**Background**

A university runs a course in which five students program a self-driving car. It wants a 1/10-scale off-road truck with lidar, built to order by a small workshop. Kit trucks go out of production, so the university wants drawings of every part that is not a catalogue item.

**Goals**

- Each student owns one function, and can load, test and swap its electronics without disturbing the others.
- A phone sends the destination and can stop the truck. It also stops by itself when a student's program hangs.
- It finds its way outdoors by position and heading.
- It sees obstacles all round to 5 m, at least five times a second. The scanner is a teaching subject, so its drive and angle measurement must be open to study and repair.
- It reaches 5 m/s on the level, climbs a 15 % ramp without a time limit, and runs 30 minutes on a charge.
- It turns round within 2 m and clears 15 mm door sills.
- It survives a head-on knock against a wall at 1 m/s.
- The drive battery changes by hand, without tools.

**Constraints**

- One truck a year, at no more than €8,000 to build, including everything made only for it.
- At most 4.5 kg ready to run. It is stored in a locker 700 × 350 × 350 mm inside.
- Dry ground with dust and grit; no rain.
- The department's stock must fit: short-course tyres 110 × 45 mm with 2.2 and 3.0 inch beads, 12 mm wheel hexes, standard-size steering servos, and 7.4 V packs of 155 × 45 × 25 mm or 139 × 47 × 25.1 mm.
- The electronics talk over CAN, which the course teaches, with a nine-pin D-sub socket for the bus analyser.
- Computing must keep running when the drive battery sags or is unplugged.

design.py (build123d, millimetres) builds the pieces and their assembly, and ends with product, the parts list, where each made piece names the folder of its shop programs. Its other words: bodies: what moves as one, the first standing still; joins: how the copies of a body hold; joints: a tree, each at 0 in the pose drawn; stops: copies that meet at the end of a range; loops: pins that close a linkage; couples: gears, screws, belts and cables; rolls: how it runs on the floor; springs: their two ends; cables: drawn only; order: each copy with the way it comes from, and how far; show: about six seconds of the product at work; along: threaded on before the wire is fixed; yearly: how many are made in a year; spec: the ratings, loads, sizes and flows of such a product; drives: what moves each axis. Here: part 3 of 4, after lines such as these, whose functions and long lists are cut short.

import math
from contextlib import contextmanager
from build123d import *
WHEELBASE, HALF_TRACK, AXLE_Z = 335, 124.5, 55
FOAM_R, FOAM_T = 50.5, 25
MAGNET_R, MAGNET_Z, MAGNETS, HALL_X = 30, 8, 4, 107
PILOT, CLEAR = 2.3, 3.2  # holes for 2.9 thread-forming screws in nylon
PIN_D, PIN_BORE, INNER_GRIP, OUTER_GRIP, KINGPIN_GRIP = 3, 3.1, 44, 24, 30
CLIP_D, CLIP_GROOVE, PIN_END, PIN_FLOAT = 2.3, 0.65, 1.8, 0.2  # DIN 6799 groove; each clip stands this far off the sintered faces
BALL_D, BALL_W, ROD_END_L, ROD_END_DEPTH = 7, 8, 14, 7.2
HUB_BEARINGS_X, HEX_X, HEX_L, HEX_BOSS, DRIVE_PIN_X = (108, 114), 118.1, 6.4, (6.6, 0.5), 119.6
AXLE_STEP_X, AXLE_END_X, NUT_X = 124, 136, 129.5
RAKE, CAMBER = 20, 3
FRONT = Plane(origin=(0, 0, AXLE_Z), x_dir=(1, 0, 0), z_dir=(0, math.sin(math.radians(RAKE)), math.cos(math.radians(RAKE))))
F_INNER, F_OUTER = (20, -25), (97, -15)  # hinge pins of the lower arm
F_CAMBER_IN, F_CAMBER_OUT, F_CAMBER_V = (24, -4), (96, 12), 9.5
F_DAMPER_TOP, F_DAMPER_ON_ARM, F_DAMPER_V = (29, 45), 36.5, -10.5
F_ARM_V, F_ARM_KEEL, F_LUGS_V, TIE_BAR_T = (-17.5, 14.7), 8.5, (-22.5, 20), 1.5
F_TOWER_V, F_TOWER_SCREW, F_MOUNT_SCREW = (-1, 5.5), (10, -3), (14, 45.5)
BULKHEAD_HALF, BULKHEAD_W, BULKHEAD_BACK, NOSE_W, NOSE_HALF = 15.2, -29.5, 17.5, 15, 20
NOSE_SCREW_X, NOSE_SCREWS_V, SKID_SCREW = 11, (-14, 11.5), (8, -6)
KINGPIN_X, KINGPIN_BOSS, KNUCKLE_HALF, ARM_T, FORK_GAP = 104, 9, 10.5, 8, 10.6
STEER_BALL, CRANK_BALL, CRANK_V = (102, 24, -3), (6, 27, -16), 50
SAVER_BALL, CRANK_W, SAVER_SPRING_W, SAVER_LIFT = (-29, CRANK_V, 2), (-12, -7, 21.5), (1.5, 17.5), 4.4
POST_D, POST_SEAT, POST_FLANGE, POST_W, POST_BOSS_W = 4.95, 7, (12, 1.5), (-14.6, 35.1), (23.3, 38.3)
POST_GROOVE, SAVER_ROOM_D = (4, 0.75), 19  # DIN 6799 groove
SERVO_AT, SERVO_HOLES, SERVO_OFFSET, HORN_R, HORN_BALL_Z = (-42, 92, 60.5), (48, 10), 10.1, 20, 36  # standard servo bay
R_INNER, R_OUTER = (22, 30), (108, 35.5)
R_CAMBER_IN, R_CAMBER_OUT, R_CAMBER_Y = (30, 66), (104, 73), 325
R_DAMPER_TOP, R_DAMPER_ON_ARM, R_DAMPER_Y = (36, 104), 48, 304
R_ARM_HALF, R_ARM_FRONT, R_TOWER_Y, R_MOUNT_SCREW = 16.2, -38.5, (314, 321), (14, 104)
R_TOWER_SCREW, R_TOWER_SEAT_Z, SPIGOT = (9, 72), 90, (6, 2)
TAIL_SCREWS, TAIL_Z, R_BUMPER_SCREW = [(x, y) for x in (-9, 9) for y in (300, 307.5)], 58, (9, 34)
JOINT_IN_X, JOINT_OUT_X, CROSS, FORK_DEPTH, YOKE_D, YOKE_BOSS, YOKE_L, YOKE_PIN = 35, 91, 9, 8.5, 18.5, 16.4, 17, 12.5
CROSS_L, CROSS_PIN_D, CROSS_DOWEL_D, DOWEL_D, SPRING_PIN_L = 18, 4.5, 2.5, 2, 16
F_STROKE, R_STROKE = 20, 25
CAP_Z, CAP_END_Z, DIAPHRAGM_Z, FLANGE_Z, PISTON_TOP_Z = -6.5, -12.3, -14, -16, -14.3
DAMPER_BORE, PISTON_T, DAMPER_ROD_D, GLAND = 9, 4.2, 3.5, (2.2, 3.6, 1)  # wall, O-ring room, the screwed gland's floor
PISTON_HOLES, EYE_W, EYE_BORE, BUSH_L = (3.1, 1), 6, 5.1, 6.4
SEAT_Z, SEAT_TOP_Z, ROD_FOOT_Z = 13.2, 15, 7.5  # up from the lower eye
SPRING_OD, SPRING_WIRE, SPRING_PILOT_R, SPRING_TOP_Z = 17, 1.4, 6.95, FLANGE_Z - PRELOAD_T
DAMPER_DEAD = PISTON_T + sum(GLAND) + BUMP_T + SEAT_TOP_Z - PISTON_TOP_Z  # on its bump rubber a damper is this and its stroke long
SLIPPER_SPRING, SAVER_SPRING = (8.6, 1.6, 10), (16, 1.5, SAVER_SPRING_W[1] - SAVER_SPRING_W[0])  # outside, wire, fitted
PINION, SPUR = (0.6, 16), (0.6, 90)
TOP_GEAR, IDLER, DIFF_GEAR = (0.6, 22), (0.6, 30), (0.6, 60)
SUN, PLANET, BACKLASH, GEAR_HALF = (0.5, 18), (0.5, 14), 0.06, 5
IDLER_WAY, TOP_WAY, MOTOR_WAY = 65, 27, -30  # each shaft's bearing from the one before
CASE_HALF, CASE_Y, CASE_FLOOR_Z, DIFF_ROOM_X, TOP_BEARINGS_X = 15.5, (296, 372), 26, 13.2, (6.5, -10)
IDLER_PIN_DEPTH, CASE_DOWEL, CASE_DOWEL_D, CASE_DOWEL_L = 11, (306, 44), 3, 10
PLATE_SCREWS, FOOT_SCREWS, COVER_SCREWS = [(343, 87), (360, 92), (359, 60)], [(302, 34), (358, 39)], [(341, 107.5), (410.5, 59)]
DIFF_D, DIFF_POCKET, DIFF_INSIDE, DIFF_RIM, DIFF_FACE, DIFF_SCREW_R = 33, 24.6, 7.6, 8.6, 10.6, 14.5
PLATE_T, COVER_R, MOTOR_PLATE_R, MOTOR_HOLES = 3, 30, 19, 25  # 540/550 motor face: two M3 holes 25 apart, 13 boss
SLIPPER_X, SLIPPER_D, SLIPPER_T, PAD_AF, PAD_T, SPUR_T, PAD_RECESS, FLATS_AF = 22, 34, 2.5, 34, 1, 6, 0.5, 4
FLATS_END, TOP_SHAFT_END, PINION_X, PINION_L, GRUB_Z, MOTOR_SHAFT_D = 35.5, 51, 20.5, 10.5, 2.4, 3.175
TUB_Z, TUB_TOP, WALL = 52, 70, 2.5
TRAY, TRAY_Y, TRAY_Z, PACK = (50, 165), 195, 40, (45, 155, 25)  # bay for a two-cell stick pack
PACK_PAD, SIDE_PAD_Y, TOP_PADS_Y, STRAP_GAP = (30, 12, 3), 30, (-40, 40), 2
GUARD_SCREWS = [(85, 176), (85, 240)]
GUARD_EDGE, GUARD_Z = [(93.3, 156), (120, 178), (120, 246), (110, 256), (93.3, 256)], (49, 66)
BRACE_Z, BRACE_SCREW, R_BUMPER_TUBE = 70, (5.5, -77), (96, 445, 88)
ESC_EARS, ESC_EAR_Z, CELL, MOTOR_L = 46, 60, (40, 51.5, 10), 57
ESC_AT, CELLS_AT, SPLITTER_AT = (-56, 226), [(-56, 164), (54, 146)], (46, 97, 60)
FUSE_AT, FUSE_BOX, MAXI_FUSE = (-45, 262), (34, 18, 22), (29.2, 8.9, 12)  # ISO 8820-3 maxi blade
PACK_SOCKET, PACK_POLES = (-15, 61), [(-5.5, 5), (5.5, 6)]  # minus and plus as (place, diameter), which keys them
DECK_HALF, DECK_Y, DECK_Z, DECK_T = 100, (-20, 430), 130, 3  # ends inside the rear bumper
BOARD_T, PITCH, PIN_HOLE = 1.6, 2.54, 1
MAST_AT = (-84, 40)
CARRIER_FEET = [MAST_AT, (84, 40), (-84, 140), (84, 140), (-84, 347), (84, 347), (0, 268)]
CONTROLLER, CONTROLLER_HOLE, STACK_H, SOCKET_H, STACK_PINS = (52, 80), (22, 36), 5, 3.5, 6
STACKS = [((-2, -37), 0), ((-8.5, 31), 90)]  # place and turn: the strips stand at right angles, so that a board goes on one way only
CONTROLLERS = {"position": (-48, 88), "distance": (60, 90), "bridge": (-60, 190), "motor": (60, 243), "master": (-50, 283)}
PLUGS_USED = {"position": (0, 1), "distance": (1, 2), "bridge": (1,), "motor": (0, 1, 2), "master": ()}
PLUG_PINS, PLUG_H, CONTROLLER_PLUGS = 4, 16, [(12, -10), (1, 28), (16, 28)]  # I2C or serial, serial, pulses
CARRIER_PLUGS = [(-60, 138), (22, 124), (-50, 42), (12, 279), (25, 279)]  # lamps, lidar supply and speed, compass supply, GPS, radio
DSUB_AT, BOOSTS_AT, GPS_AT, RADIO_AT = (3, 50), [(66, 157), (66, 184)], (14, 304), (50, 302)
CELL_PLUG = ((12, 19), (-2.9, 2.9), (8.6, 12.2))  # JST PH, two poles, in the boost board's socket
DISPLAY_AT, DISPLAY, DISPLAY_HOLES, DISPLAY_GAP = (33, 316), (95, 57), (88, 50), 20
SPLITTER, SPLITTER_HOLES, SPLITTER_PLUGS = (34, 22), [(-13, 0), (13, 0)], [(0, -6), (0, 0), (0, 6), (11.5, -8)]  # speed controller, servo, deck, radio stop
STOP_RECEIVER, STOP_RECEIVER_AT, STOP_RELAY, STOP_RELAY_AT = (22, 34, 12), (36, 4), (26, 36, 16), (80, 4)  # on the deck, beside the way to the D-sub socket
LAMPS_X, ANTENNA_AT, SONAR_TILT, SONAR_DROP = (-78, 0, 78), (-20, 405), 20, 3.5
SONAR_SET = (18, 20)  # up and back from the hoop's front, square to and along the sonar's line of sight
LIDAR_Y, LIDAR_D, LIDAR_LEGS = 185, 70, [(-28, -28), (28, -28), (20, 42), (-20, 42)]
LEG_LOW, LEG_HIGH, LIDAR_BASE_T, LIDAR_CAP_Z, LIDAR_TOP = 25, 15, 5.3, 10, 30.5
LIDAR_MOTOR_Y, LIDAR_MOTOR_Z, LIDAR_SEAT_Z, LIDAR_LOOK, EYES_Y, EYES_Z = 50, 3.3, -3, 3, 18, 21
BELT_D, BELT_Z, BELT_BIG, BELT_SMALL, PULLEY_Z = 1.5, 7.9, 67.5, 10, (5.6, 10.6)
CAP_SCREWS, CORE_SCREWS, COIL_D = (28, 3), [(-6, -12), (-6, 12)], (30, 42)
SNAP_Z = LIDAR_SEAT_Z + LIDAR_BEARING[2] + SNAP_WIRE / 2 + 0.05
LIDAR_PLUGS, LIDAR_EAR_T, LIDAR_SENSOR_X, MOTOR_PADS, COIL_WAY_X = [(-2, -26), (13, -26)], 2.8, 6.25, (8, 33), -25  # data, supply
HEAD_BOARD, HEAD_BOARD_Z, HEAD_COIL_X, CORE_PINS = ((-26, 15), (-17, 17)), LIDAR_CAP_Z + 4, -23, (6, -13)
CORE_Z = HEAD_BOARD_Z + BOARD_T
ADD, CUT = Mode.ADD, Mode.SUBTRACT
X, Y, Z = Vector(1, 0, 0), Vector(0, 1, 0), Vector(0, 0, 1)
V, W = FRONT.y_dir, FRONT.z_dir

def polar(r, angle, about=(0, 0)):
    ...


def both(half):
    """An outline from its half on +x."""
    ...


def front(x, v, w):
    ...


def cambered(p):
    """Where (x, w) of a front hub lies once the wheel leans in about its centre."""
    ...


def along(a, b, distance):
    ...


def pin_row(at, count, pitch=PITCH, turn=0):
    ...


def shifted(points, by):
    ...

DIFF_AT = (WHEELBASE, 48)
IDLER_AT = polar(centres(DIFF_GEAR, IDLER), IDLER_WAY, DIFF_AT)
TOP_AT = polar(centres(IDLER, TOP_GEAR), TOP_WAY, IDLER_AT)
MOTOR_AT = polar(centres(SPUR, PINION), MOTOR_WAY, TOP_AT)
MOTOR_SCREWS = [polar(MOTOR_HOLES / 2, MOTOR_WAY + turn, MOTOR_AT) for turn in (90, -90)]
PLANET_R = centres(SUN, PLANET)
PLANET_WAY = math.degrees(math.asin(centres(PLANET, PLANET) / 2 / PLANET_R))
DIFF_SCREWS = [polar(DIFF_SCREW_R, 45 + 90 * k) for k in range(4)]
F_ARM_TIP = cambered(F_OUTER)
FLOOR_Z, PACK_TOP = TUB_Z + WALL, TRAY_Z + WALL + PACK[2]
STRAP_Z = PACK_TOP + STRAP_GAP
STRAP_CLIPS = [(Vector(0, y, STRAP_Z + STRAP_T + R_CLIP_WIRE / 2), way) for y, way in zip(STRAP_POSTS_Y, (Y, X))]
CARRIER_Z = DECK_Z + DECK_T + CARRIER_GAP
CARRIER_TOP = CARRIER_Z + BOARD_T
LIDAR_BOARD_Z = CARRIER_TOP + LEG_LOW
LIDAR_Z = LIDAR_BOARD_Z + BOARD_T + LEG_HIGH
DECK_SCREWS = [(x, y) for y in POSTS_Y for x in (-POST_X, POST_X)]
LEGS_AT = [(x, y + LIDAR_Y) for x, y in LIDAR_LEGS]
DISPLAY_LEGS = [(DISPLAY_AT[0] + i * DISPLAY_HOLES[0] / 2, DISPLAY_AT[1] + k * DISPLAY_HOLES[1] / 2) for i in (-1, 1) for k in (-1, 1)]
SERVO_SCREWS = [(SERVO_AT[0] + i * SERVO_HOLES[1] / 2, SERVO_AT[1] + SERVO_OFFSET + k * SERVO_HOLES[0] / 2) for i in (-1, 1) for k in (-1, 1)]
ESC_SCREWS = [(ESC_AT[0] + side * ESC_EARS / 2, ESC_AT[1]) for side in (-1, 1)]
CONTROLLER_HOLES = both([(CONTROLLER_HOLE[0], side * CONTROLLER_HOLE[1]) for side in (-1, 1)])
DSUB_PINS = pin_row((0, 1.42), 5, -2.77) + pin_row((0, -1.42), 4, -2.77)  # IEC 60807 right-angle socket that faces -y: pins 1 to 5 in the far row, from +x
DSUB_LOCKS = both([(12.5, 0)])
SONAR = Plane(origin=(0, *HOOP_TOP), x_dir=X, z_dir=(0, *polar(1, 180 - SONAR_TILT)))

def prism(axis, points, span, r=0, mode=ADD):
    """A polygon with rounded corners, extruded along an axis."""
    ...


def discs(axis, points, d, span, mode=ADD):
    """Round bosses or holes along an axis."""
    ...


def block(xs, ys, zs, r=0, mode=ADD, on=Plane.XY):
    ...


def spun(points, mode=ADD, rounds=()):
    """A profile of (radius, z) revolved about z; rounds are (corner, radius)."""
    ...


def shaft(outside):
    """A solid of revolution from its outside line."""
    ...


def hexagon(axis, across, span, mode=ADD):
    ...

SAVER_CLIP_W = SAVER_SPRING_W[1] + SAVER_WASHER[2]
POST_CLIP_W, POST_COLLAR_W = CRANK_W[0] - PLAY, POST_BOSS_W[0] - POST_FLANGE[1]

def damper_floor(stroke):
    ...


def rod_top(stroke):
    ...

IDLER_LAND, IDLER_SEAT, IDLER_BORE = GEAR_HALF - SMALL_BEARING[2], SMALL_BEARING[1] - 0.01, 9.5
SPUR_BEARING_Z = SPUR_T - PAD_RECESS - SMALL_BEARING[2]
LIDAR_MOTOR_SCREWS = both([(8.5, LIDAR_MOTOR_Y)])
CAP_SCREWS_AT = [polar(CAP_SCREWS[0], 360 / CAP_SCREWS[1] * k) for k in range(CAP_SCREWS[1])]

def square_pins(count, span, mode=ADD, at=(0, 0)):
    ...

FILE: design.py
def header(count, high, above=0, below=3):
    with BuildPart() as piece:
        block((-count * PITCH / 2, count * PITCH / 2), (-PITCH / 2, PITCH / 2), (0, high))
        square_pins(count, (-below, high + above))
    return piece.part


def make_stacking_socket():
    strip = header(STACK_PINS, SOCKET_H)
    with BuildPart() as piece:
        add(strip)
        square_pins(STACK_PINS, (0.2, SOCKET_H), CUT)
    return piece.part


def module(xs, ys, high, chips):
    """A bought board on its pin header, with blocks for its larger parts."""
    pins = header(PLUG_PINS, high)
    with BuildPart() as piece:
        add(pins)
        block(xs, ys, (high, high + BOARD_T), 1.5)
        for x, y, size, tall in chips:
            block((x - size / 2, x + size / 2), (y - size / 2, y + size / 2), (high + BOARD_T, high + BOARD_T + tall))
    return piece.part


def make_boost_board():
    plain = module((-18, 18), (-11, 11), 6, [(-2, 3, 6, 3), (-10, -3, 4, 1), (5, -5, 3, 1.5), (13, 0, 8, 5.5)])
    with BuildPart() as piece:
        add(plain)
        block(*CELL_PLUG, mode=CUT)
    return piece.part


def make_cell_plug():
    xs, ys, zs = CELL_PLUG
    with BuildPart() as piece:
        block(xs, (ys[0] - 0.02, ys[1] + 0.02), zs)  # its friction lock is a little wider than the socket
    return piece.part


def make_gps_module():
    return module((-12.5, 12.5), (-3, 31), 3, [(0, 14, 16, 4), (8, 27, 3, 1.5)])


def make_radio_module():
    return module((-8, 8), (-3, 33), 3, [(0, 10, 6, 1), (0, 19, 8, 1)])


def d_shape(less, span, mode=ADD):
    prism("y", [(-7.3 + less, 2.3 + less), (7.3 - less, 2.3 + less), (8.7 - less, 10.3 - less), (-8.7 + less, 10.3 - less)], span, 2.4 - less, mode)


def make_dsub_shell():  # D-sub shell size E
    with BuildPart() as shell:
        prism("y", both([(15.4, 0), (15.4, 12.6)]), (-10.1, -9.1), 1)
        d_shape(0, (-16.1, -10.1))
        d_shape(0.5, (-16.1, -9.1), CUT)
        discs("y", both([(12.5, 6.3)]), 4.8, (-13.1, -10.1))
        discs("y", both([(12.5, 6.3)]), 2.6, (-13.1, -9.1), CUT)
    return shell.part


def make_dsub_insert():
    with BuildPart() as insert:
        block((-15, 15), (-9.1, 3.2), (0, 10.5))
        d_shape(0.5, (-16.3, -9.1))
        discs("y", [(x, 6.3 + y) for x, y in DSUB_PINS], 1.1, (-17, -12), CUT)
        discs("z", DSUB_LOCKS, 3, (-3, 0))  # board locks
        discs("z", DSUB_PINS, 0.7, (-3, 0))
    return insert.part


def make_display_board():
    with BuildPart() as piece:
        block((-DISPLAY[0] / 2, DISPLAY[0] / 2), (-DISPLAY[1] / 2, DISPLAY[1] / 2), (0, BOARD_T), 3)
        block((-39.5, 39.5), (-27.5, 27.5), (BOARD_T, 5))
        block((36, 46), (-7, 7), (-5, 0))  # serial socket
        discs("z", shifted(DISPLAY_LEGS, [-v for v in DISPLAY_AT]), CLEAR, (0, BOARD_T), CUT)
    return piece.part


def make_compass():
    with BuildPart() as piece:
        block((-4, 18), (-4, 14), (0, BOARD_T), 1)
        block((-1, 9), (7, 9.5), (BOARD_T, 16))  # plug
        block((11, 15), (2, 6), (BOARD_T, 2.6))
        discs("z", [(0, 0)], CLEAR, (0, BOARD_T), CUT)
    return piece.part


def make_sonar_board():
    with BuildPart() as piece:
        block((-10, 10), (-6, 16), (0, BOARD_T), 0.5)
        discs("z", [(7.3, -3.4), (-7.3, 10.5)], 3.1, (0, BOARD_T), CUT)
        discs("z", pin_row((0, 14.4), 7), 1, (0, BOARD_T), CUT)
    return piece.part


def make_sonar_transducer():
    with BuildPart() as piece:
        shaft([(7.6, 0), (7.6, 10), (8.2, 10), (8.2, 13)])
        spun([(4, 13), (4, 11.5), (6.8, 11.5), (6.8, 13)], CUT)
        spun([(0, 11), (1, 11), (3.2, 13), (0, 13)], CUT)
    return piece.part


def make_lamp_bezel():
    with BuildPart() as bezel:
        shaft([(3.9, -8), (3.9, 0), (4.7, 0), (4.2, 7)])
        hexagon("z", 10, (-6, 0))
        spun([(0, -8), (2.5, -8), (2.5, 3), (3.6, 7), (0, 7)], CUT)
    return bezel.part


def make_lamp():
    with BuildPart() as led:
        spun([(0, -10), (2.5, -10), (2.5, 6.5), (0, 6.5)], rounds=[((2.5, 6.5), 2.3)])
    return led.part


def make_disc(d, high):
    with BuildPart() as piece:
        discs("z", [(0, 0)], d, (0, high))
    return piece.part


def socket_depth(length):
    return min(length - 1, 6.5)


def make_standoff(length):
    with BuildPart() as piece:
        hexagon("z", 4.8, (0, length))
        shaft([(1.2, -6), (1.5, -5.7), (1.5, 0)])
        discs("z", [(0, 0)], 3, (length - socket_depth(length), length), CUT)
    return piece.part


# ---------------------------------------------------------------- where each copy sits, in the order of assembly

PLACES, BODIES, ORDER = {}, {"chassis": []}, []
JOINS, JOINTS, LOOPS, STOPS, COUPLES, SPRINGS = [], [], [], [], [], []
GROUPS, OPEN = [], [ORDER]


def frame(origin, z=Z, x=None):
    z = Vector(z).normalized()
    x = Vector(x if x is not None else Y if abs(z.X) > 0.9 else X)
    return Location(Plane(origin=origin, x_dir=x - z * x.dot(z), z_dir=z))


def copy(piece, at, body="chassis"):
    PLACES.setdefault(piece, []).append(at)
    name = f"{piece}-{len(PLACES[piece])}"
    BODIES.setdefault(body, []).append(name)
    return name


def put(names, way=None, travel=0, **more):
    OPEN[-1].append({"put": names, **({"from": Vector(way).normalized(), "travel": travel} if way is not None else {}), **more})
    return names


def fit(piece, at, body="chassis", way=None, travel=0, join=None, **more):
    """One copy in a step of its own; join is (the copy it is fast to, how)."""
    name = put([copy(piece, at, body)], way, travel, **more)[0]
    if join:
        JOINS.append([name, *join])
    return name


def screws(piece, points, way, body="chassis", travel=None):
    """Fasteners that come from one side, with their heads that way."""
    return put([copy(piece, frame(p, way), body) for p in points], way, travel or REACH[piece])


@contextmanager
def group(name, way, travel):
    """What is built aside, and then put in as one."""
    OPEN.append([])
    yield
    GROUPS.append({"group": name, "steps": OPEN.pop()})
    put(["@" + name], way, travel)


def joint(name, on, at, axis, kind="hinge", **more):
    JOINTS.append({"name": name, "type": kind, "on": on, "moves": name, "at": Vector(at), "axis": Vector(axis).normalized(), **more})


def loop(a, b, at, axis, **more):
    LOOPS.append({"between": [a, b], "at": Vector(at), "axis": Vector(axis).normalized(), **more})


def raised(points, z):
    return [(x, y, z) for x, y in points]


TAPPING_LENGTHS = (9.5, 13, 16, 19, 25, 32)
S9, S13, S16, S19, S25, S32 = (f"Tapping screw {length}" for length in TAPPING_LENGTHS)
REACH = {**{f"Tapping screw {length}": length + 1 for length in TAPPING_LENGTHS}, "Core screw": 11, "Cap screw": 11, "Compass screw": 8, "Controller screw": 7, "Button screw": 8, "Post screw": 14, "Board screw": 8, "Lidar motor screw": 6, "Lid screw": 10, "Board nut": 6}


def bearing(kind, at, axis, outer, inner, way, travel, seat):
    """The outer ring is pressed into its seat; shoulders, a nut or a retaining ring keep it there."""
    rings = put([copy(f"{kind} outer ring", frame(at, axis), outer), copy(f"{kind} inner ring", frame(at, axis), inner)], way, travel)
    JOINS.append([rings[0], seat, "press"])


def pinned(piece, grip, middle, axis, side, body):
    """A hinge pin and its two E-clips, which go on from one side."""
    fit(piece, frame(middle, axis), body, axis, grip + 5)
    put([copy("Pin clip", frame(middle + axis * end * (grip / 2 + PIN_FLOAT), axis * end, side), body) for end in (-1, 1)], side, 5)


def dowel(piece, length, middle, axis, body, tight):
    return fit(piece, frame(middle - axis * length / 2, axis), body, axis, length + 2, (tight, "press"))


def spring_pin(middle, axis, body, tight):
    return fit("Spring pin", frame(middle + axis * SPRING_PIN_L / 2, axis), body, axis, SPRING_PIN_L + 2, (tight, "press"))


def rod_end(at, shank, axis, eye_body, ball_body):
    shank = shank.normalized()
    return put([copy("Rod end", frame(at, axis - shank * axis.dot(shank), shank), eye_body), copy("Pivot ball", frame(at, axis), ball_body)], -shank, 10)


def link(name, piece, ends, way, travel):
    """A steel rod between two rod ends, each (centre, ball's axis, body). Its length is set by half turns of an end, whose nylon grips the thread."""
    (a, *_), (b, *_) = ends
    with group(name, way, travel):
        fit(piece, frame((a + b) / 2, b - a), name)
        for (at, axis, body), other in zip(ends, (b, a)):
            rod_end(at, other - at, axis, name, body)


def damper(name, kind, stroke, top, low, axis, arm, pivot):
    """A coil-over damper from the tower to the arm, filled with silicone oil before the diaphragm goes in; gives the arm's range."""
    length, up = (top - low).length, (top - low).normalized()
    upper, lower = (lambda z, at=at: frame(at + up * z, up, axis.cross(up)) for at in (top, low))
    piston_body, floor = name + " rod", damper_floor(stroke)
    with group(name, -axis, 40):
        tube = fit(f"{kind} damper body", upper(0), name)
        with group(piston_body, up, 75):
            fit(f"{kind} damper rod", lower(0), piston_body)
            piston = fit("Piston", lower(rod_top(stroke) - PISTON_T), piston_body, up, 6)  # with thread locker
        for k in (GLAND[1] / 4, GLAND[1] * 3 / 4):
            fit("Rod seal", upper(floor - GLAND[0] - k), name, -up, 30)
        gland = fit("Seal plug", upper(floor - sum(GLAND)), name, -up, 30)
        fit("Diaphragm", upper(DIAPHRAGM_Z), name, up, 10)
        fit("Damper cap", upper(0), name, up, 8)
        fit("Preload clip", upper(SPRING_TOP_Z), name, -axis, 18, (tube, "snap"))
        rubber = fit("Bump rubber", lower(SEAT_TOP_Z), piston_body, -up, 12)
        spring = fit(f"{kind} spring", lower(SEAT_Z), name, -up, 60)
        fit("Spring seat", lower(0), piston_body, -up, 10)
        rod_end(low, up, axis, piston_body, arm)
    fit("Damper bush", frame(top - axis * BUSH_L / 2, axis), way=-axis, travel=8)
    screws(S16, [top - axis * (BUSH_L / 2 + 1)], -axis)
    joint(name, "chassis", top, axis)
    joint(piston_body, name, low, up, "slide")
    loop(piston_body, arm, low, axis)
    SPRINGS.append({"copy": spring, "from": [name, top + up * SPRING_TOP_Z], "to": [piston_body, low + up * SEAT_Z]})
    a, b = ((p - pivot - axis * (p - pivot).dot(axis)).length for p in (top, low))
    angle = lambda c: math.degrees(math.acos((a * a + b * b - c * c) / (2 * a * b)))
    ends = [round(angle(length) - angle(DAMPER_DEAD + n * stroke), 2) for n in (2, 1)]
    STOPS.extend({"joint": arm, "at": at, "between": pair} for at, pair in zip(ends, ([piston, tube], [rubber, gland])))
    return ends


def meshed(phase, driver, driven, way):
    """Where a tooth of the driven gear points, if one of the driver's points to phase and the driven gear lies toward way."""
    return way + 180 + 180 / driven[1] - (phase - way) * driver[1] / driven[1]


def radial(angle):
    return Vector(0, *polar(1, angle))


def on_shaft(x, at, side, phase=0):
    return frame((x, *at), X * side, radial(phase))


IDLER_PHASE = meshed(0, DIFF_GEAR, IDLER, IDLER_WAY)
TOP_PHASE = meshed(IDLER_PHASE, IDLER, TOP_GEAR, TOP_WAY)
PINION_PHASE = meshed(TOP_PHASE, SPUR, PINION, MOTOR_WAY) % (360 / PINION[1]) + 360 / PINION[1] * -2
PLANET_PHASES = [meshed(0, SUN, PLANET, PLANET_WAY)]
PLANET_PHASES.append(meshed(PLANET_PHASES[0], PLANET, PLANET, -90))
SUN_PHASES = {1: 0, -1: meshed(PLANET_PHASES[1], PLANET, SUN, 180 - PLANET_WAY) % (360 / SUN[1])}
SIDES = {1: "left", -1: "right"}


def hub_axes(s):
    """The directions of a front axle and of its kingpin."""
    cos, sin = polar(1, CAMBER)
    return X * s * cos + W * sin, W * cos - X * s * sin


def front_corner(s):
    side, out = SIDES[s] + " front", X * s
    arm, caster, knuckle, wheel, camber = (f"{side} {part}" for part in ("arm", "caster block", "knuckle", "wheel", "camber link"))
    at = lambda p, v=0: front(s * p[0], v, p[1])
    inner, outer, kingpin, low = at(F_INNER), at(F_ARM_TIP), at(cambered((KINGPIN_X, 0))), at(along(F_INNER, F_ARM_TIP, F_DAMPER_ON_ARM), F_DAMPER_V)
    (spindle, up), root = hub_axes(s), at(cambered((0, 0)))
    travel = damper(side + " damper", "Front", F_STROKE, at(F_DAMPER_TOP, F_DAMPER_V), low, V, arm, inner)
    fit(f"{SIDES[s].title()} front arm", frame(inner, (outer - inner).cross(V), outer - inner), arm, -W, 30)
    screws(S19, [low + V * (F_ARM_V[0] - F_DAMPER_V)], -V, arm)
    pinned("Inner pin", INNER_GRIP, inner + V * (F_LUGS_V[1] - INNER_GRIP / 2), V, -W, "chassis")
    with group(side + " hub", out, 40):
        housing = fit(f"{SIDES[s].title()} knuckle", frame(root, up), knuckle)
        for x, way in zip(HUB_BEARINGS_X, (-spindle, spindle)):
            bearing("Small bearing", root + spindle * x, spindle, knuckle, wheel, way, 14, housing)
        axle = fit("Front axle", frame(root, spindle, V), wheel, -spindle, 40)
        dowel("Drive pin", 10, root + spindle * DRIVE_PIN_X, V, wheel, axle)
        fit("Caster block", frame(root, up, spindle), caster, -spindle, 20)
        pinned("Kingpin", KINGPIN_GRIP, kingpin, up, spindle, caster)
    pinned("Outer pin", OUTER_GRIP, outer, V, -W, arm)
    ends = [(at(F_CAMBER_IN, F_CAMBER_V), V, "chassis"), (at(cambered(F_CAMBER_OUT), F_CAMBER_V), V, caster)]
    link(camber, "Camber rod", ends, W, 30)
    for centre, _, body in ends:
        screws(S16, [centre + V * BALL_W / 2], V, body)
    joint(arm, "chassis", inner, V * -s, range=travel, holds_by="load", lifted=True)  # the truck's weight and the spring balance here
    joint(caster, arm, outer, V)
    joint(knuckle, caster, kingpin, up)
    joint(wheel, knuckle, at((HALF_TRACK, 0)), spindle * s)
    joint(camber, "chassis", ends[0][0], V)
    loop(camber, caster, ends[1][0], V)


def gearbox():
    left = fit("Left gearbox half", Location())
    bearing("Differential bearing", (DIFF_ROOM_X, *DIFF_AT), X, "chassis", "final drive", -X, 20, left)
    bearing("Small bearing", (TOP_BEARINGS_X[0], *TOP_AT), X, "chassis", "top shaft", -X, 14, left)
    fit("Idler pin", frame((-10, *IDLER_AT), X), way=-X, travel=14, join=(left, "press"))
    fit("Case dowel", frame((-CASE_DOWEL_L / 2, *CASE_DOWEL), X), way=-X, travel=8, join=(left, "press"))
    with group("idler", -X, 20):
        idler = fit("Idler gear", on_shaft(0, IDLER_AT, 1, IDLER_PHASE), "idler")
        for s in SIDES:
            bearing("Small bearing", (s * IDLER_LAND, *IDLER_AT), X * s, "idler", "chassis", X * s, 6, idler)
    with group("differential", -X, 35):
        case = fit("Differential case", on_shaft(0, DIFF_AT, 1), "final drive")
        suns = {1: fit("Sun gear", on_shaft(0, DIFF_AT, 1, SUN_PHASES[1]), "left sun", -X, 36)}
        planets = {}
        for s, phase in zip(SIDES, PLANET_PHASES):
            for pair in (0, 180):
                name, at = f"{SIDES[s]} planet {pair // 180 + 1}", polar(PLANET_R, pair + s * PLANET_WAY, DIFF_AT)
                planets[name] = fit("Planet gear", on_shaft(0, at, s, phase + pair), name, -X, 22)
                joint(name, "final drive", (0, *at), X)
        suns[-1] = fit("Sun gear", on_shaft(0, DIFF_AT, -1, SUN_PHASES[-1]), "right sun", -X, 12)
        fit("Differential lid", on_shaft(0, DIFF_AT, -1), "final drive", -X, 20)
        screws("Lid screw", [(-DIFF_FACE, *p) for p in shifted(DIFF_SCREWS, DIFF_AT)], -X, "final drive")  # with thread locker; the gears are greased
    top = fit("Top shaft", on_shaft(0, TOP_AT, -1, TOP_PHASE), "top shaft", -X, 16)
    with group("right gearbox half", -X, 55):
        right = fit("Right gearbox half", Location())
        bearing("Differential bearing", (-DIFF_ROOM_X, *DIFF_AT), -X, "chassis", "final drive", X, 20, right)
        bearing("Small bearing", (TOP_BEARINGS_X[1], *TOP_AT), -X, "chassis", "top shaft", X, 16, right)
    screws(S25, [(-CASE_HALF, *p) for p in FOOT_SCREWS], -X)
    for name, at in (("final drive", DIFF_AT), ("idler", IDLER_AT), ("top shaft", TOP_AT), ("motor", MOTOR_AT)):
        joint(name, "chassis", (0, *at), X)
    for s in SIDES:
        joint(SIDES[s] + " sun", "final drive", (0, *DIFF_AT), X)
    couple = lambda follows, drive, driven, driver, *between: COUPLES.append({"follows": follows, "drive": drive, "ratio": -driver[1] / driven[1], "between": between})
    couple("idler", "final drive", IDLER, DIFF_GEAR, idler, case)
    couple("top shaft", "idler", TOP_GEAR, IDLER, top, idler)
    couple("motor", "top shaft", PINION, SPUR, "Pinion-1", "Spur gear-1")
    for n in (1, 2):
        couple(f"left planet {n}", "left sun", PLANET, SUN, planets[f"left planet {n}"], suns[1])
        couple(f"right planet {n}", f"left planet {n}", PLANET, PLANET, planets[f"right planet {n}"], planets[f"left planet {n}"])
    couple("right sun", "right planet 1", SUN, PLANET, suns[-1], planets["right planet 1"])

def motor_and_slipper():
    face = -CASE_HALF - PLATE_T
    fit("Motor plate", frame((face, 0, 0), X, Y), way=-X, travel=40)
    screws(S32, [(face, *p) for p in PLATE_SCREWS], -X)
    put([copy("Drive motor", on_shaft(-CASE_HALF, MOTOR_AT, -1, MOTOR_WAY + 90)), copy("Drive rotor", on_shaft(-CASE_HALF, MOTOR_AT, -1, PINION_PHASE), "motor")], X, 80)
    screws("Button screw", [(face, *p) for p in MOTOR_SCREWS], -X)  # these and the set screw take thread locker
    fit("Pinion", on_shaft(-PINION_X, MOTOR_AT, -1, PINION_PHASE), "motor", -X, 14)
    screws("Set screw", [Vector(-PINION_X - GRUB_Z, *MOTOR_AT) + radial(PINION_PHASE) * 4.3], radial(PINION_PHASE), "motor", 5)
    x, stack = SLIPPER_X, (("Slipper plate", SLIPPER_T), ("Slipper pad", PAD_T - PAD_RECESS), ("Spur gear", SPUR_T - PAD_RECESS), ("Slipper pad", PAD_T), ("Slipper plate", SLIPPER_T), ("Slipper spring", SLIPPER_SPRING[2]), ("Slipper washer", 0.8), ("Locknut", 0))
    for piece, step in stack:
        name = fit(piece, on_shaft(-x, TOP_AT, -1, TOP_PHASE), "top shaft", -X, TOP_SHAFT_END - x + 2)
        if piece == "Spur gear":
            bearing("Small bearing", (-x - SPUR_BEARING_Z, *TOP_AT), -X, "top shaft", "top shaft", -X, TOP_SHAFT_END - x + 2, name)
        x += step
    spring = [["top shaft", Vector(0.8 + end - x, *TOP_AT)] for end in (SLIPPER_SPRING[2], 0)]
    SPRINGS.append({"copy": "Slipper spring-1", "from": spring[0], "to": spring[1]})


def universal(name, centre, yoke_way, pin, shaft_piece, shaft_way, yoke_body, shaft_body):
    """Yoke, cross and one half of a half-shaft."""
    second = pin.cross(shaft_way).normalized()
    fit("Yoke", frame(centre, yoke_way, pin), yoke_body)
    cube = fit("Cross block", frame(centre, pin.cross(second), pin), name, -yoke_way, 12)
    fit("Cross pin", frame(centre, pin, second), name, pin, CROSS_L + 2)
    fit(shaft_piece, frame(centre, shaft_way, second), shaft_body, shaft_way, 14)
    dowel("Cross dowel", CROSS_L, centre, second, name, cube)


def rear_at(s, p, y=WHEELBASE):
    return Vector(s * p[0], y, p[1])


def half_shaft_axes(s):
    """The centres of a half-shaft's two joints, and the directions of its inner, middle and outer pins."""
    a, b, pin_in = rear_at(s, (JOINT_IN_X, DIFF_AT[1])), rear_at(s, (JOINT_OUT_X, AXLE_Z)), radial(SUN_PHASES[s])
    second = pin_in.cross(b - a).normalized()
    return a, b, pin_in, second, (X * s).cross(second).normalized()


def inner_half_shaft(s):
    sun, cross, male = (f"{SIDES[s]} {part}" for part in ("sun", "inner cross", "inner half-shaft"))
    out, (a, b, pin, second, _) = X * s, half_shaft_axes(s)
    with group(cross, out, 12):
        universal(cross, a, -out, pin, "Inner half-shaft", (b - a).normalized(), sun, male)
    spring_pin(a - out * YOKE_PIN, -pin, sun, f"Sun gear-{1 if s > 0 else 2}")
    joint(cross, sun, a, pin)
    joint(male, cross, a, second)


def rear_corner(s):
    side, out = SIDES[s] + " rear", X * s
    arm, carrier, wheel, camber = (f"{side} {part}" for part in ("arm", "carrier", "wheel", "camber link"))
    male, female, cross = (f"{SIDES[s]} {part}" for part in ("inner half-shaft", "outer half-shaft", "outer cross"))
    at = lambda p, y=WHEELBASE: rear_at(s, p, y)
    inner, outer, low = at(R_INNER), at(R_OUTER), along(R_INNER, R_OUTER, R_DAMPER_ON_ARM)
    a, b, _, second, pin = half_shaft_axes(s)
    run = (b - a).normalized()
    travel = damper(side + " damper", "Rear", R_STROKE, at(R_DAMPER_TOP, R_DAMPER_Y), at(low, R_DAMPER_Y), Y, arm, inner)
    fit("Rear arm", frame(inner, (outer - inner).cross(Y), outer - inner), arm, -Z, 20)
    screws(S19, [at(low, WHEELBASE + R_ARM_FRONT)], -Y, arm)
    pinned("Inner pin", INNER_GRIP, inner, -Y, -Z, "chassis")
    with group(side + " hub", run, 40):
        housing = fit("Hub carrier", frame(at((0, AXLE_Z)), Z, out), carrier)
        for x, way in zip(HUB_BEARINGS_X, (-out, out)):
            bearing("Small bearing", at((x, AXLE_Z)), out, carrier, wheel, way, 8, housing)
        axle = fit("Rear axle", frame(at((0, AXLE_Z)), out, pin), wheel, out, 20)
        dowel("Drive pin", 10, at((DRIVE_PIN_X, AXLE_Z)), pin, wheel, axle)
        with group(cross, -out, 12):
            universal(cross, b, out, pin, "Outer half-shaft", -run, wheel, female)
        spring_pin(b + out * YOKE_PIN, pin, wheel, axle)
        if s > 0:
            fit("Hall sensor", frame(at((HALL_X, AXLE_Z + MAGNET_R)), out), carrier, out, 12, (housing, "glue"))
    pinned("Outer pin", OUTER_GRIP, outer, Y, -Z, arm)
    screws(S16, [at(R_CAMBER_OUT, R_CAMBER_Y - BALL_W / 2)], -Y, carrier)
    joint(arm, "chassis", inner, Y * -s, range=travel, holds_by="load", lifted=True)
    joint(carrier, arm, outer, Y)
    joint(wheel, carrier, at((HALF_TRACK, AXLE_Z)), X)
    joint(female, male, (a + b) / 2, run, "slide")
    joint(cross, female, b, second)
    joint(camber, "chassis", at(R_CAMBER_IN, R_CAMBER_Y), Y)
    loop(camber, carrier, at(R_CAMBER_OUT, R_CAMBER_Y), Y)
    ear = pin * (CROSS + YOKE_D) / 4
    loop(cross, wheel, b + ear, pin, along=pin)
    loop(cross, wheel, b - ear, second, type="slot", along=pin)  # the yoke's other ear is a round bore that floats along the same pin


def rear_tower():
    with group("rear tower", -Y, 40):
        fit("Rear tower", Location())
        for s, side in SIDES.items():
            ends = [(rear_at(s, R_CAMBER_IN, R_CAMBER_Y), Y, "chassis"), (rear_at(s, R_CAMBER_OUT, R_CAMBER_Y), Y, f"{side} rear carrier")]
            link(f"{side} rear camber link", "Camber rod", ends, Y, 15)
            screws(S16, [ends[0][0] + Y * BALL_W / 2], Y)
    screws(S16, [rear_at(s, R_TOWER_SCREW, R_TOWER_Y[0]) for s in SIDES], -Y)


def steering():
    servo, post = frame(SERVO_AT, -Z, -Y), lambda w: frame(front(0, CRANK_V, w), W)
    saver_ball, horn_ball = front(*SAVER_BALL), Vector(SERVO_AT[0] + HORN_R, SERVO_AT[1], HORN_BALL_Z)
    fit("Servo case", servo, way=Z, travel=32)
    screws(S9, raised(SERVO_SCREWS, SERVO_AT[2]), Z)
    fit("Servo output", servo, "steering", -Z, 12)
    fit("Steering post", post(0), way=-W, travel=25)
    screws("Post screw", [front(0, CRANK_V, POST_BOSS_W[1])], W)  # with thread locker
    with group("bellcrank", -W, 40):
        fit("Bellcrank", post(0), "bellcrank")
        fit("Saver arm", post(0), "bellcrank", W, 30)
        fit("Saver spring", post(SAVER_SPRING_W[0]), "bellcrank", W, 22)
        fit("Saver washer", post(SAVER_SPRING_W[1]), "bellcrank", W, 6)
        fit("Saver clip", post(SAVER_CLIP_W), "bellcrank", X, 14)
        link("servo link", "Servo rod", [(saver_ball, W, "bellcrank"), (horn_ball, Z, "steering")], W, 20)
        screws(S16, [saver_ball + W * BALL_W / 2], W, "bellcrank")
    fit("Post clip", post(POST_CLIP_W - POST_GROOVE[1]), way=X, travel=8)
    screws(S16, [horn_ball - Z * BALL_W / 2], -Z, "steering")
    joint("steering", "chassis", SERVO_AT, Z, range=[-45, 45])
    joint("bellcrank", "chassis", front(0, CRANK_V, 0), W)
    joint("servo link", "steering", horn_ball, Z, "ball")
    loop("servo link", "bellcrank", saver_ball, W, type="ball")


def tie_rod(s):
    name, knuckle = SIDES[s] + " tie rod", SIDES[s] + " front knuckle"
    x, w = cambered(STEER_BALL[::2])
    ends = [(front(s * CRANK_BALL[0], *CRANK_BALL[1:]), W, "bellcrank"), (front(s * x, STEER_BALL[1], w), hub_axes(s)[1], knuckle)]
    link(name, "Tie rod", ends, -W, 30)
    for centre, up, body in ends:
        screws(S16, [centre - up * BALL_W / 2], -up, body)
    joint(name, "bellcrank", ends[0][0], W, "ball")
    loop(name, knuckle, ends[1][0], W, type="ball")


def wheel(s, end, y):
    body, out, clock = f"{SIDES[s]} {end} wheel", hub_axes(s)[0], V
    if end == "rear":
        out, clock = X * s, half_shaft_axes(s)[-1]
    at = lambda x: frame(Vector(s * HALF_TRACK, y, AXLE_Z) + out * (x - HALF_TRACK), out, clock)
    fit("Wheel hex", at(HEX_X), body, out, 20)
    with group(body, out, 45):
        rim = fit("Wheel", at(HALF_TRACK), body)
        fit("Foam insert", at(HALF_TRACK + 10 - FOAM_T), body, out, 40)
        fit("Tyre", at(HALF_TRACK), body, out, 48, (rim, "glue"))
        for k in range(MAGNETS * (end == "rear" and s > 0)):
            fit("Wheel magnet", frame(Vector(HALF_TRACK + MAGNET_Z, y, AXLE_Z) + radial(360 / MAGNETS * k) * MAGNET_R, -out), body, -out, 32, (rim, "glue"))
    fit("Locknut", at(NUT_X), body, out, 18)


def standoffs(piece, points, top, underside):
    put([copy(piece, Pos(p)) for p in raised(points, top)], Z, 8)
    screws("Board nut", raised(points, underside), -Z)


def lidar():
    at = lambda z, x=0, y=0: Vector(x, LIDAR_Y + y, LIDAR_Z + z)
    head = lambda z: Pos(at(z)) * Rot(0, 0, LIDAR_LOOK)
    on_head = lambda points, z: [(head(z) * Pos(x, y)).position for x, y in points]
    standoffs("Standoff 25", LEGS_AT, CARRIER_TOP, CARRIER_Z)
    with group("lidar board", Z, 20):
        base_board = fit("Lidar board", Pos(0, LIDAR_Y, LIDAR_BOARD_Z))
        fit("Angle sensor", Pos(at(-LEG_HIGH, LIDAR_SENSOR_X)), way=Z, travel=5, join=(base_board, "solder"))
        for p in LIDAR_PLUGS:
            fit("Plug", frame(at(-LEG_HIGH - BOARD_T, *p), -Z), way=-Z, travel=5, join=(base_board, "solder"))
    put([copy("Standoff 15", Pos(p)) for p in raised(LEGS_AT, LIDAR_Z - LEG_HIGH)], Z, 8)
    with group("lidar", Z, 30):
        base = fit("Lidar base", Pos(at(0)))
        bearing("Lidar bearing", at(LIDAR_SEAT_Z), Z, "chassis", "lidar head", Z, 10, base)
        fit("Snap ring", Pos(at(SNAP_Z)), way=Z, travel=6, join=(base, "snap"))
        fit("Power coil", Pos(at(LIDAR_BASE_T - 1.5)), way=Z, travel=5, join=(base, "glue"))
        motor = at(LIDAR_MOTOR_Z, 0, LIDAR_MOTOR_Y)
        put([copy("Lidar motor", Pos(motor)), copy("Lidar rotor", Pos(motor), "lidar motor")], -Z, 14)
        screws("Lidar motor screw", [at(LIDAR_BASE_T, *p) for p in LIDAR_MOTOR_SCREWS], Z)
        fit("Lidar pulley", Pos(at(0, 0, LIDAR_MOTOR_Y)), "lidar motor", Z, 8, ("Lidar rotor-1", "glue"))
        with group("lidar head", Z, 20):
            table = fit("Lidar turntable", head(0), "lidar head")
            fit("Power coil", head(6), "lidar head", -Z, 20, (table, "glue"))
            with group("range core", Z, 10):
                rectifier = fit("Head board", head(CORE_Z) * Rot(180, 0, 0), "lidar head")
                fit("Range core", head(CORE_Z), "lidar head", Z, 5, (rectifier, "solder"))
            screws("Core screw", on_head(CORE_SCREWS, CORE_Z + BOARD_T), Z, "lidar head")
            fit("Lidar cap", head(0), "lidar head", Z, 20)
            screws("Cap screw", on_head(CAP_SCREWS_AT, 7.5), -Z, "lidar head")
        fit("Circlip", head(LIDAR_SEAT_Z - 1), "lidar head", -Z, 9, (table, "snap"))
        fit("Lidar belt", Pos(at(BELT_Z)), in_place="wound")  # an endless belt, stretched on over the cap
    screws("Board screw", raised(LEGS_AT, LIDAR_Z + LIDAR_EAR_T), Z)
    joint("lidar head", "chassis", at(0), Z)
    joint("lidar motor", "chassis", motor, Z)
    COUPLES.append({"follows": "lidar motor", "drive": "lidar head", "between": ["Lidar pulley-1", table], "belt": "Lidar belt-1"})


CONTROLLER_Z = CARRIER_TOP + STACK_H
DISPLAY_Z = CARRIER_TOP + DISPLAY_GAP
MAST_TOP = CARRIER_TOP + LEG_LOW  # the compass and its leads stay below the lidar's beam
LAMP_Y, LAMP_Z = DECK_Y[0] + 0.5, DECK_Z - 5
SONAR_AT = SONAR.location * Pos(0, SONAR_SET[0] - SONAR_DROP, 6 - SONAR_SET[1])


def soldered(piece, points, z, to):
    # A "Plug" is a soldered pin header and the crimp plug that pulls off it, drawn as one piece
    names = put([copy(piece, Pos(p)) for p in raised(points, z)], Z, 8)
    JOINS.extend([name, to, "solder"] for name in names)
    return names


def controller(name, centre, carrier):
    """It plugs into the carrier board, and is screwed to four standoffs."""
    corners, strips = shifted(CONTROLLER_HOLES, centre), lambda z: [Pos(*centre, z) * Pos(at) * Rot(0, 0, turn) for at, turn in STACKS]
    sockets = put([copy("Stacking socket", at) for at in strips(CARRIER_TOP)], Z, 8)
    standoffs("Standoff 5", corners, CARRIER_TOP, CARRIER_Z)
    with group(name + " controller", Z, 20):
        bare = fit("Controller board", Pos(*centre, CONTROLLER_Z))
        headers = put([copy("Stacking header", at) for at in strips(CARRIER_TOP + SOCKET_H)], -Z, 6)
        if PLUGS_USED[name]:
            soldered("Plug", shifted([CONTROLLER_PLUGS[k] for k in PLUGS_USED[name]], centre), CONTROLLER_Z + BOARD_T, bare)
    screws("Controller screw", raised(corners, CONTROLLER_Z + BOARD_T), Z)
    for pins, socket in zip(headers, sockets):
        JOINS.extend([[socket, carrier, "solder"], [pins, bare, "solder"]])


def electronics():
    deck = fit("Deck", Pos(0, 0, DECK_Z))
    standoffs("Standoff 6", CARRIER_FEET, DECK_Z + DECK_T, DECK_Z)
    for x in LAMPS_X:
        bezel, _ = put([copy(piece, frame((x, LAMP_Y, LAMP_Z), -Y, X)) for piece in ("Lamp bezel", "Lamp")], -Z, 10)
        JOINS.append([bezel, deck, "glue"])
    fit("GPS antenna", Pos(*ANTENNA_AT, DECK_Z + DECK_T), way=Z, travel=10, join=(deck, "glue"))  # by double-sided tape
    with group("carrier board", Z, 20):
        carrier = fit("Carrier board", Pos(0, 0, CARRIER_Z))
        _, insert = put([copy(piece, Pos(*DSUB_AT, CARRIER_TOP)) for piece in ("D-sub shell", "D-sub insert")], Z, 8)
        JOINS.append([insert, carrier, "solder"])
        for piece, points in (("Plug", CARRIER_PLUGS), ("GPS module", [GPS_AT]), ("Radio module", [RADIO_AT])):
            soldered(piece, points, CARRIER_TOP, carrier)
        for boost, at in zip(soldered("Boost board", BOOSTS_AT, CARRIER_TOP, carrier), BOOSTS_AT):
            fit("Cell plug", Pos(*at, CARRIER_TOP), way=X, travel=8, join=(boost, "press"))  # a spring contact, which a hand pulls out
        for name, centre in CONTROLLERS.items():
            controller(name, centre, carrier)
        standoffs("Standoff 20", DISPLAY_LEGS, CARRIER_TOP, CARRIER_Z)
        lidar()
    screws("Board screw", raised(CARRIER_FEET[2:], CARRIER_TOP), Z)
    fit("Standoff 6", Pos(*CARRIER_FEET[1], CARRIER_TOP), way=Z, travel=8)
    put([copy("Display board", Pos(*DISPLAY_AT, DISPLAY_Z)), copy("Display glass", Pos(*DISPLAY_AT, DISPLAY_Z + 5))], Z, 20)
    screws("Board screw", raised(DISPLAY_LEGS, DISPLAY_Z + BOARD_T), Z)
    fit("Standoff 25", Pos(*MAST_AT, CARRIER_TOP), way=Z, travel=8)
    fit("Compass", Pos(*MAST_AT, MAST_TOP) * Rot(0, 0, -90), way=Z, travel=8)  # turned forward, so that the position controller lifts out past it
    screws("Compass screw", [(*MAST_AT, MAST_TOP + BOARD_T)], Z)  # brass, like the mast
    for piece, at in (("Stop receiver", STOP_RECEIVER_AT), ("Stop relay", STOP_RELAY_AT)):
        fit(piece, Pos(*at, DECK_Z + DECK_T), way=Z, travel=10, join=(deck, "glue"))  # by double-sided tape


def truck():
    tub = fit("Tub", Location())
    steering()
    with group("front end", -V, 60):
        fit("Bulkhead", FRONT.location)
        fit("Front tower", FRONT.location, way=W, travel=30)
        screws(S19, [front(x, BULKHEAD_BACK, w) for x, w in both([F_TOWER_SCREW])], V)
        fit("Tie bar", frame(front(0, F_LUGS_V[0], F_INNER[1]), -V), way=-V, travel=5)
        for s in SIDES:
            front_corner(s)
    screws(S13, [front(x, NOSE_SCREWS_V[1], NOSE_W + 4) for x in (-NOSE_SCREW_X, NOSE_SCREW_X)], W)
    fit("Front body mount", Location(), way=W, travel=15)
    screws(S13, [front(x, F_TOWER_V[0], w) for x, w in both([F_MOUNT_SCREW])], -V)
    for s in SIDES:
        tie_rod(s)
    fit("Front bumper", Location(), way=-V, travel=40)
    screws(S13, [front(x, v, BULKHEAD_W - 4) for x, v in both([SKID_SCREW])], -W)
    fit("Bumper brace", Location(), way=(0, -0.2, 1), travel=60)
    screws(S16, [front(x, NOSE_SCREWS_V[0], NOSE_W + 7) for x in (-NOSE_SCREW_X, NOSE_SCREW_X)], W)
    screws(S9, raised(both([BRACE_SCREW]), BRACE_Z + 3), Z)
    with group("rear end", Y, 40):
        gearbox()
        for s in SIDES:
            inner_half_shaft(s)
        motor_and_slipper()
        rear_tower()
        for s in SIDES:
            rear_corner(s)
        fit("Gear cover", frame((-CASE_HALF - PLATE_T, 0, 0), X, Y), way=-X, travel=36)
        screws("Button screw", [(-CASE_HALF - PLATE_T - 3, *p) for p in COVER_SCREWS], -X)
    screws(S16, raised(TAIL_SCREWS, TAIL_Z), Z)
    fit("Rear body mount", Location(), way=Z, travel=15)
    screws(S13, [(x, R_TOWER_Y[0], z) for x, z in both([R_MOUNT_SCREW])], -Y)
    fit("Rear bumper", Location(), way=Y, travel=30)
    screws(S13, [(x, CASE_Y[1] + 4, z) for x, z in both([R_BUMPER_SCREW])], Y)
    for s in SIDES:
        fit(f"{SIDES[s].title()} guard", Location(), way=X * s, travel=20)
    screws(S13, raised(both(GUARD_SCREWS), GUARD_Z[0]), -Z)
    fit("Speed controller", Pos(*ESC_AT, FLOOR_Z), way=Z, travel=25)
    screws(S9, raised(ESC_SCREWS, ESC_EAR_Z + 2.5), Z)
    with group("distribution board", Z, 25):
        splitter = fit("Distribution board", Pos(SPLITTER_AT))
        soldered("Plug", shifted(SPLITTER_PLUGS, SPLITTER_AT), SPLITTER_AT[2] + BOARD_T, splitter)
    screws(S9, raised(shifted(SPLITTER_HOLES, SPLITTER_AT), SPLITTER_AT[2] + BOARD_T), Z)
    for at in CELLS_AT:
        fit("Logic cell", Pos(*at, FLOOR_Z), way=Z, travel=25, join=(tub, "glue"))  # by double-sided tape that peels off
    fit("Fuse holder", Pos(*FUSE_AT, FLOOR_Z), way=Z, travel=25, join=(tub, "glue"))  # by double-sided tape
    for s in SIDES:
        fit("Pack pad", frame((s * TRAY[0] / 2, TRAY_Y + SIDE_PAD_Y, TRAY_Z + WALL + 9), X * -s), way=Z, travel=25, join=(tub, "glue"))
    pack = fit("Traction pack", Pos(0, TRAY_Y, TRAY_Z + WALL), way=Z, travel=40)
    with group("pack strap", Z, 15):
        strap = fit("Pack strap", Location())
        for y in TOP_PADS_Y:
            fit("Pack pad", frame((0, TRAY_Y + y, STRAP_Z), -Z, Y), way=-Z, travel=5, join=(strap, "glue"))
    for centre, way in STRAP_CLIPS:  # the pack comes out to the right side with no tool, or upward with the deck off
        fit("Strap clip", frame(centre, Z, way), way=-way, travel=24, join=(tub, "clamp"))
    for piece, (y, _) in zip(("Minus plug", "Plus plug"), PACK_POLES):
        fit(piece, Pos(PACK_SOCKET[0], TRAY_Y + PACK_SOCKET[1] + y, PACK_TOP), way=Z, travel=14, join=(pack, "press"))  # a spring contact, which a hand pulls out
    bracket = fit("Sonar bracket", Location(), way=-SONAR.z_dir, travel=10, join=("Front bumper-1", "glue"))
    sonar, _ = put([copy("Sonar board", SONAR_AT), copy("Sonar transducer", SONAR_AT * Pos(-1, 3.5, BOARD_T))], SONAR.z_dir, 10)
    JOINS.append([sonar, bracket, "glue"])
    for s in SIDES:
        wheel(s, "front", 0)
        wheel(s, "rear", WHEELBASE)
    with group("deck", Z, 30):  # it lifts off whole, by four screws and the plugs of its leads
        electronics()
    screws(S13, raised(DECK_SCREWS, DECK_Z + DECK_T), Z)


truck()


# ---------------------------------------------------------------- wiring

CABLES = []
WIRE_D, POWER_D, ANTENNA_D = 1.3, 4.2, 2.8


def cable(colour, d, points, last=(), body="chassis"):
    """A lead through points; last names the bodies of its last points, where they move."""
    points = [Vector(p) for p in points]
    bodies = [body] * (len(points) - len(last)) + list(last)
    legs = [(b - a).normalized() for a, b in zip(points, points[1:])]
    ways = [(a + b).normalized() for a, b in zip(legs[:1] + legs, legs + legs[-1:])]
    CABLES.append({"d": d, "finish": f"{colour} rubber", "through": [list(step) for step in zip(bodies, points, ways)]})


def loom(wires, way, d=WIRE_D, last=()):
    """Wires that run side by side along one way; each is (colour, its first points, its last points)."""
    way = [Vector(p) for p in way]
    for k, (colour, start, end) in enumerate(wires):
        aside, side, run = polar(0.55 * d / math.sin(math.pi / len(wires)), 360 / len(wires) * k), X + Y + Z, []
        for before, p, after in zip(way[:1] + way, way, way[1:] + way[-1:]):
            ahead = (after - before).normalized()
            side = (side - ahead * side.dot(ahead)).normalized()
            run.append(p + side * aside[0] + ahead.cross(side) * aside[1])
        cable(colour, d, [*start, *run, *end[::-1]], last)


def lead_out(point, way, length=4):
    return [Vector(point), Vector(point) + Vector(way) * length]


def pins(at, z, way=Z):
    """The four contacts of a plug: supply, two signals, ground."""
    return [lead_out((*p, z), way, 3) for p in pin_row(at, PLUG_PINS)]


def plug(controller, k):
    return pins(shifted(CONTROLLER_PLUGS, CONTROLLERS[controller])[k], CONTROLLER_Z + BOARD_T + PLUG_H)


def paired(colours, starts, ends):
    return [wire for wire in zip(colours, starts, ends) if wire[0]]


def deck_wiring():
    lamps, lidar_supply, compass_supply, gps, radio = (pins(at, CARRIER_TOP + PLUG_H) for at in CARRIER_PLUGS)
    x, y = MAST_AT
    compass = [lead_out((*p, MAST_TOP + PLUG_H), Z, 3) for p in pin_row((x + 8.2, y - 4), PLUG_PINS, turn=-90)]
    mast = [(-70, 38, 189), (-63, 43, 184), (-58, 46, 177)]
    data = [[*end, (-44, 63, 172)] for end in plug("position", 0)]
    supply = [[*end, (-53, 47, 170)] for end in compass_supply]
    loom(paired(("red", "yellow", "orange", "black"), compass, [supply[0], *data[1:3], supply[3]]), mast)
    cable("black", 4.6, mast[-3:])  # tape

    way = [(-57, 130, 168), (-56, 114, 168), (-75, 78, 160), (-87, 58, 158), (-94, 57, 149), (-96, 60, 140), (-103, 68, 133), (-99, 66, 125), (-75, 48, 119)]
    runs = [[(-66, 16, 116), (-74, 0, 124)], [(-30, 38, 118), (-6, 12, 121)], [(0, 44, 121), (62, 38, 122), (74, 2, 125)]]
    tails = [[[*lead_out((x + side, LAMP_Y + 10, LAMP_Z), Y), *(Vector(p) + Z * side for p in run[::-1])] for side in (-0.8, 0.8)] for x, run in zip(LAMPS_X, runs)]
    loom([wire for k, (anode, cathode) in enumerate(tails) for wire in (("dark red", lamps[k], anode), ("black", lamps[3], cathode))], way, 1.1)
    cable("black", 7, way[1:4])  # tape
    for x, run in zip(LAMPS_X, runs):
        cable("black", 4.2, [*lead_out((x, LAMP_Y + 10, LAMP_Z), Y), run[-1]])  # heat-shrink sleeve

    sonar = [lead_out((SONAR_AT * Pos(p)).position, -SONAR.z_dir) for p in pin_row((0, 14.4), 7)[3:]]
    way = [(7, -79, 139), (13, -68, 128), (20, -56, 118), (24, -44, 114), (23, -32, 117), (23, 0, 124), (34, 28, 124), (62, 43, 124), (95, 46, 125), (104, 46, 131), (99, 46, 142), (80, 51, 156), (62, 63, 163), (63, 79, 167), (68, 104, 171)]
    loom(paired(("red", "orange", "yellow", "black"), sonar, plug("distance", 2)), way)
    cable("black", 4.6, way[4:12])  # sleeve
    cable("black", 8, way[-2:])  # tape

    lidar_data, lidar_power = (pins((x, LIDAR_Y + y), LIDAR_BOARD_Z - PLUG_H, -Z) for x, y in LIDAR_PLUGS)
    loom(paired((None, "green", "orange", "black"), lidar_data, plug("distance", 1)), [(-6, 153, 144), (-10, 138, 146), (4, 130, 144), (24, 138, 145), (42, 137, 158), (55, 127, 171)])
    loom(paired(("orange", "red", None, "brown"), lidar_power, lidar_supply), [(11, 152, 144), (6, 145, 153), (10, 137, 163), (18, 131, 166)])
    loom(paired((None, "black", "yellow", "black"), plug("position", 1), gps), [(-46, 121, 172), (-36, 126, 163), (-20, 130, 146), (-17, 160, 144), (-8, 215, 144), (8, 252, 147), (12, 271, 165)])
    way = [(-38, 234, 177), (-18, 247, 178), (4, 257, 180), (22, 266, 180), (28, 276, 173)]  # below the lidar's beam
    loom(paired((None, "white", "violet", "black"), plug("bridge", 1), radio), way)
    cable("black", 5.5, way[1:3])  # tape

    socket = [lead_out((DISPLAY_AT[0] + 46, y, DISPLAY_Z - 2.5), X) for y, _ in pin_row((DISPLAY_AT[1], 0), PLUG_PINS)]
    way = [(68, 236, 173), (56, 262, 177), (72, 277, 168), (88, 288, 154), (92, 308, 154)]
    loom(paired(("red", "green", "green", "black"), plug("motor", 0), socket), way)
    cable("black", 5.5, way[1:4])  # tape


def lidar_wiring():
    at = lambda x, y, z: Vector(x, LIDAR_Y + y, LIDAR_Z + z)
    on_head = lambda *p: (Pos(at(0, 0, 0)) * Rot(0, 0, LIDAR_LOOK) * Pos(p)).position
    for side, colour in ((1, "red"), (-1, "black")):
        x, y = side * MOTOR_PADS[0], side * PITCH / 2
        cable(colour, 0.8, [at(x, LIDAR_MOTOR_Y - 1.5, -10.5), at(x, MOTOR_PADS[1] + 5, -10.5), at(x, MOTOR_PADS[1] + 1, -12), at(x, MOTOR_PADS[1], -LEG_HIGH)])
        cable(colour, 0.6, [at(-COIL_D[1] / 2, y / 2, 4.5), at(COIL_WAY_X + 1, y / 2, 3.5), at(COIL_WAY_X, y / 2, 0), at(COIL_WAY_X, y / 2, -7), at(COIL_WAY_X, y, -LEG_HIGH)])
        cable(colour, 0.6, [on_head(*p) for p in ((-COIL_D[1] / 2, y / 3, 6.6), (HEAD_COIL_X + 0.4, y / 3, 7.4), (HEAD_COIL_X, y / 3, 10.5), (HEAD_COIL_X, y, HEAD_BOARD_Z))], body="lidar head")
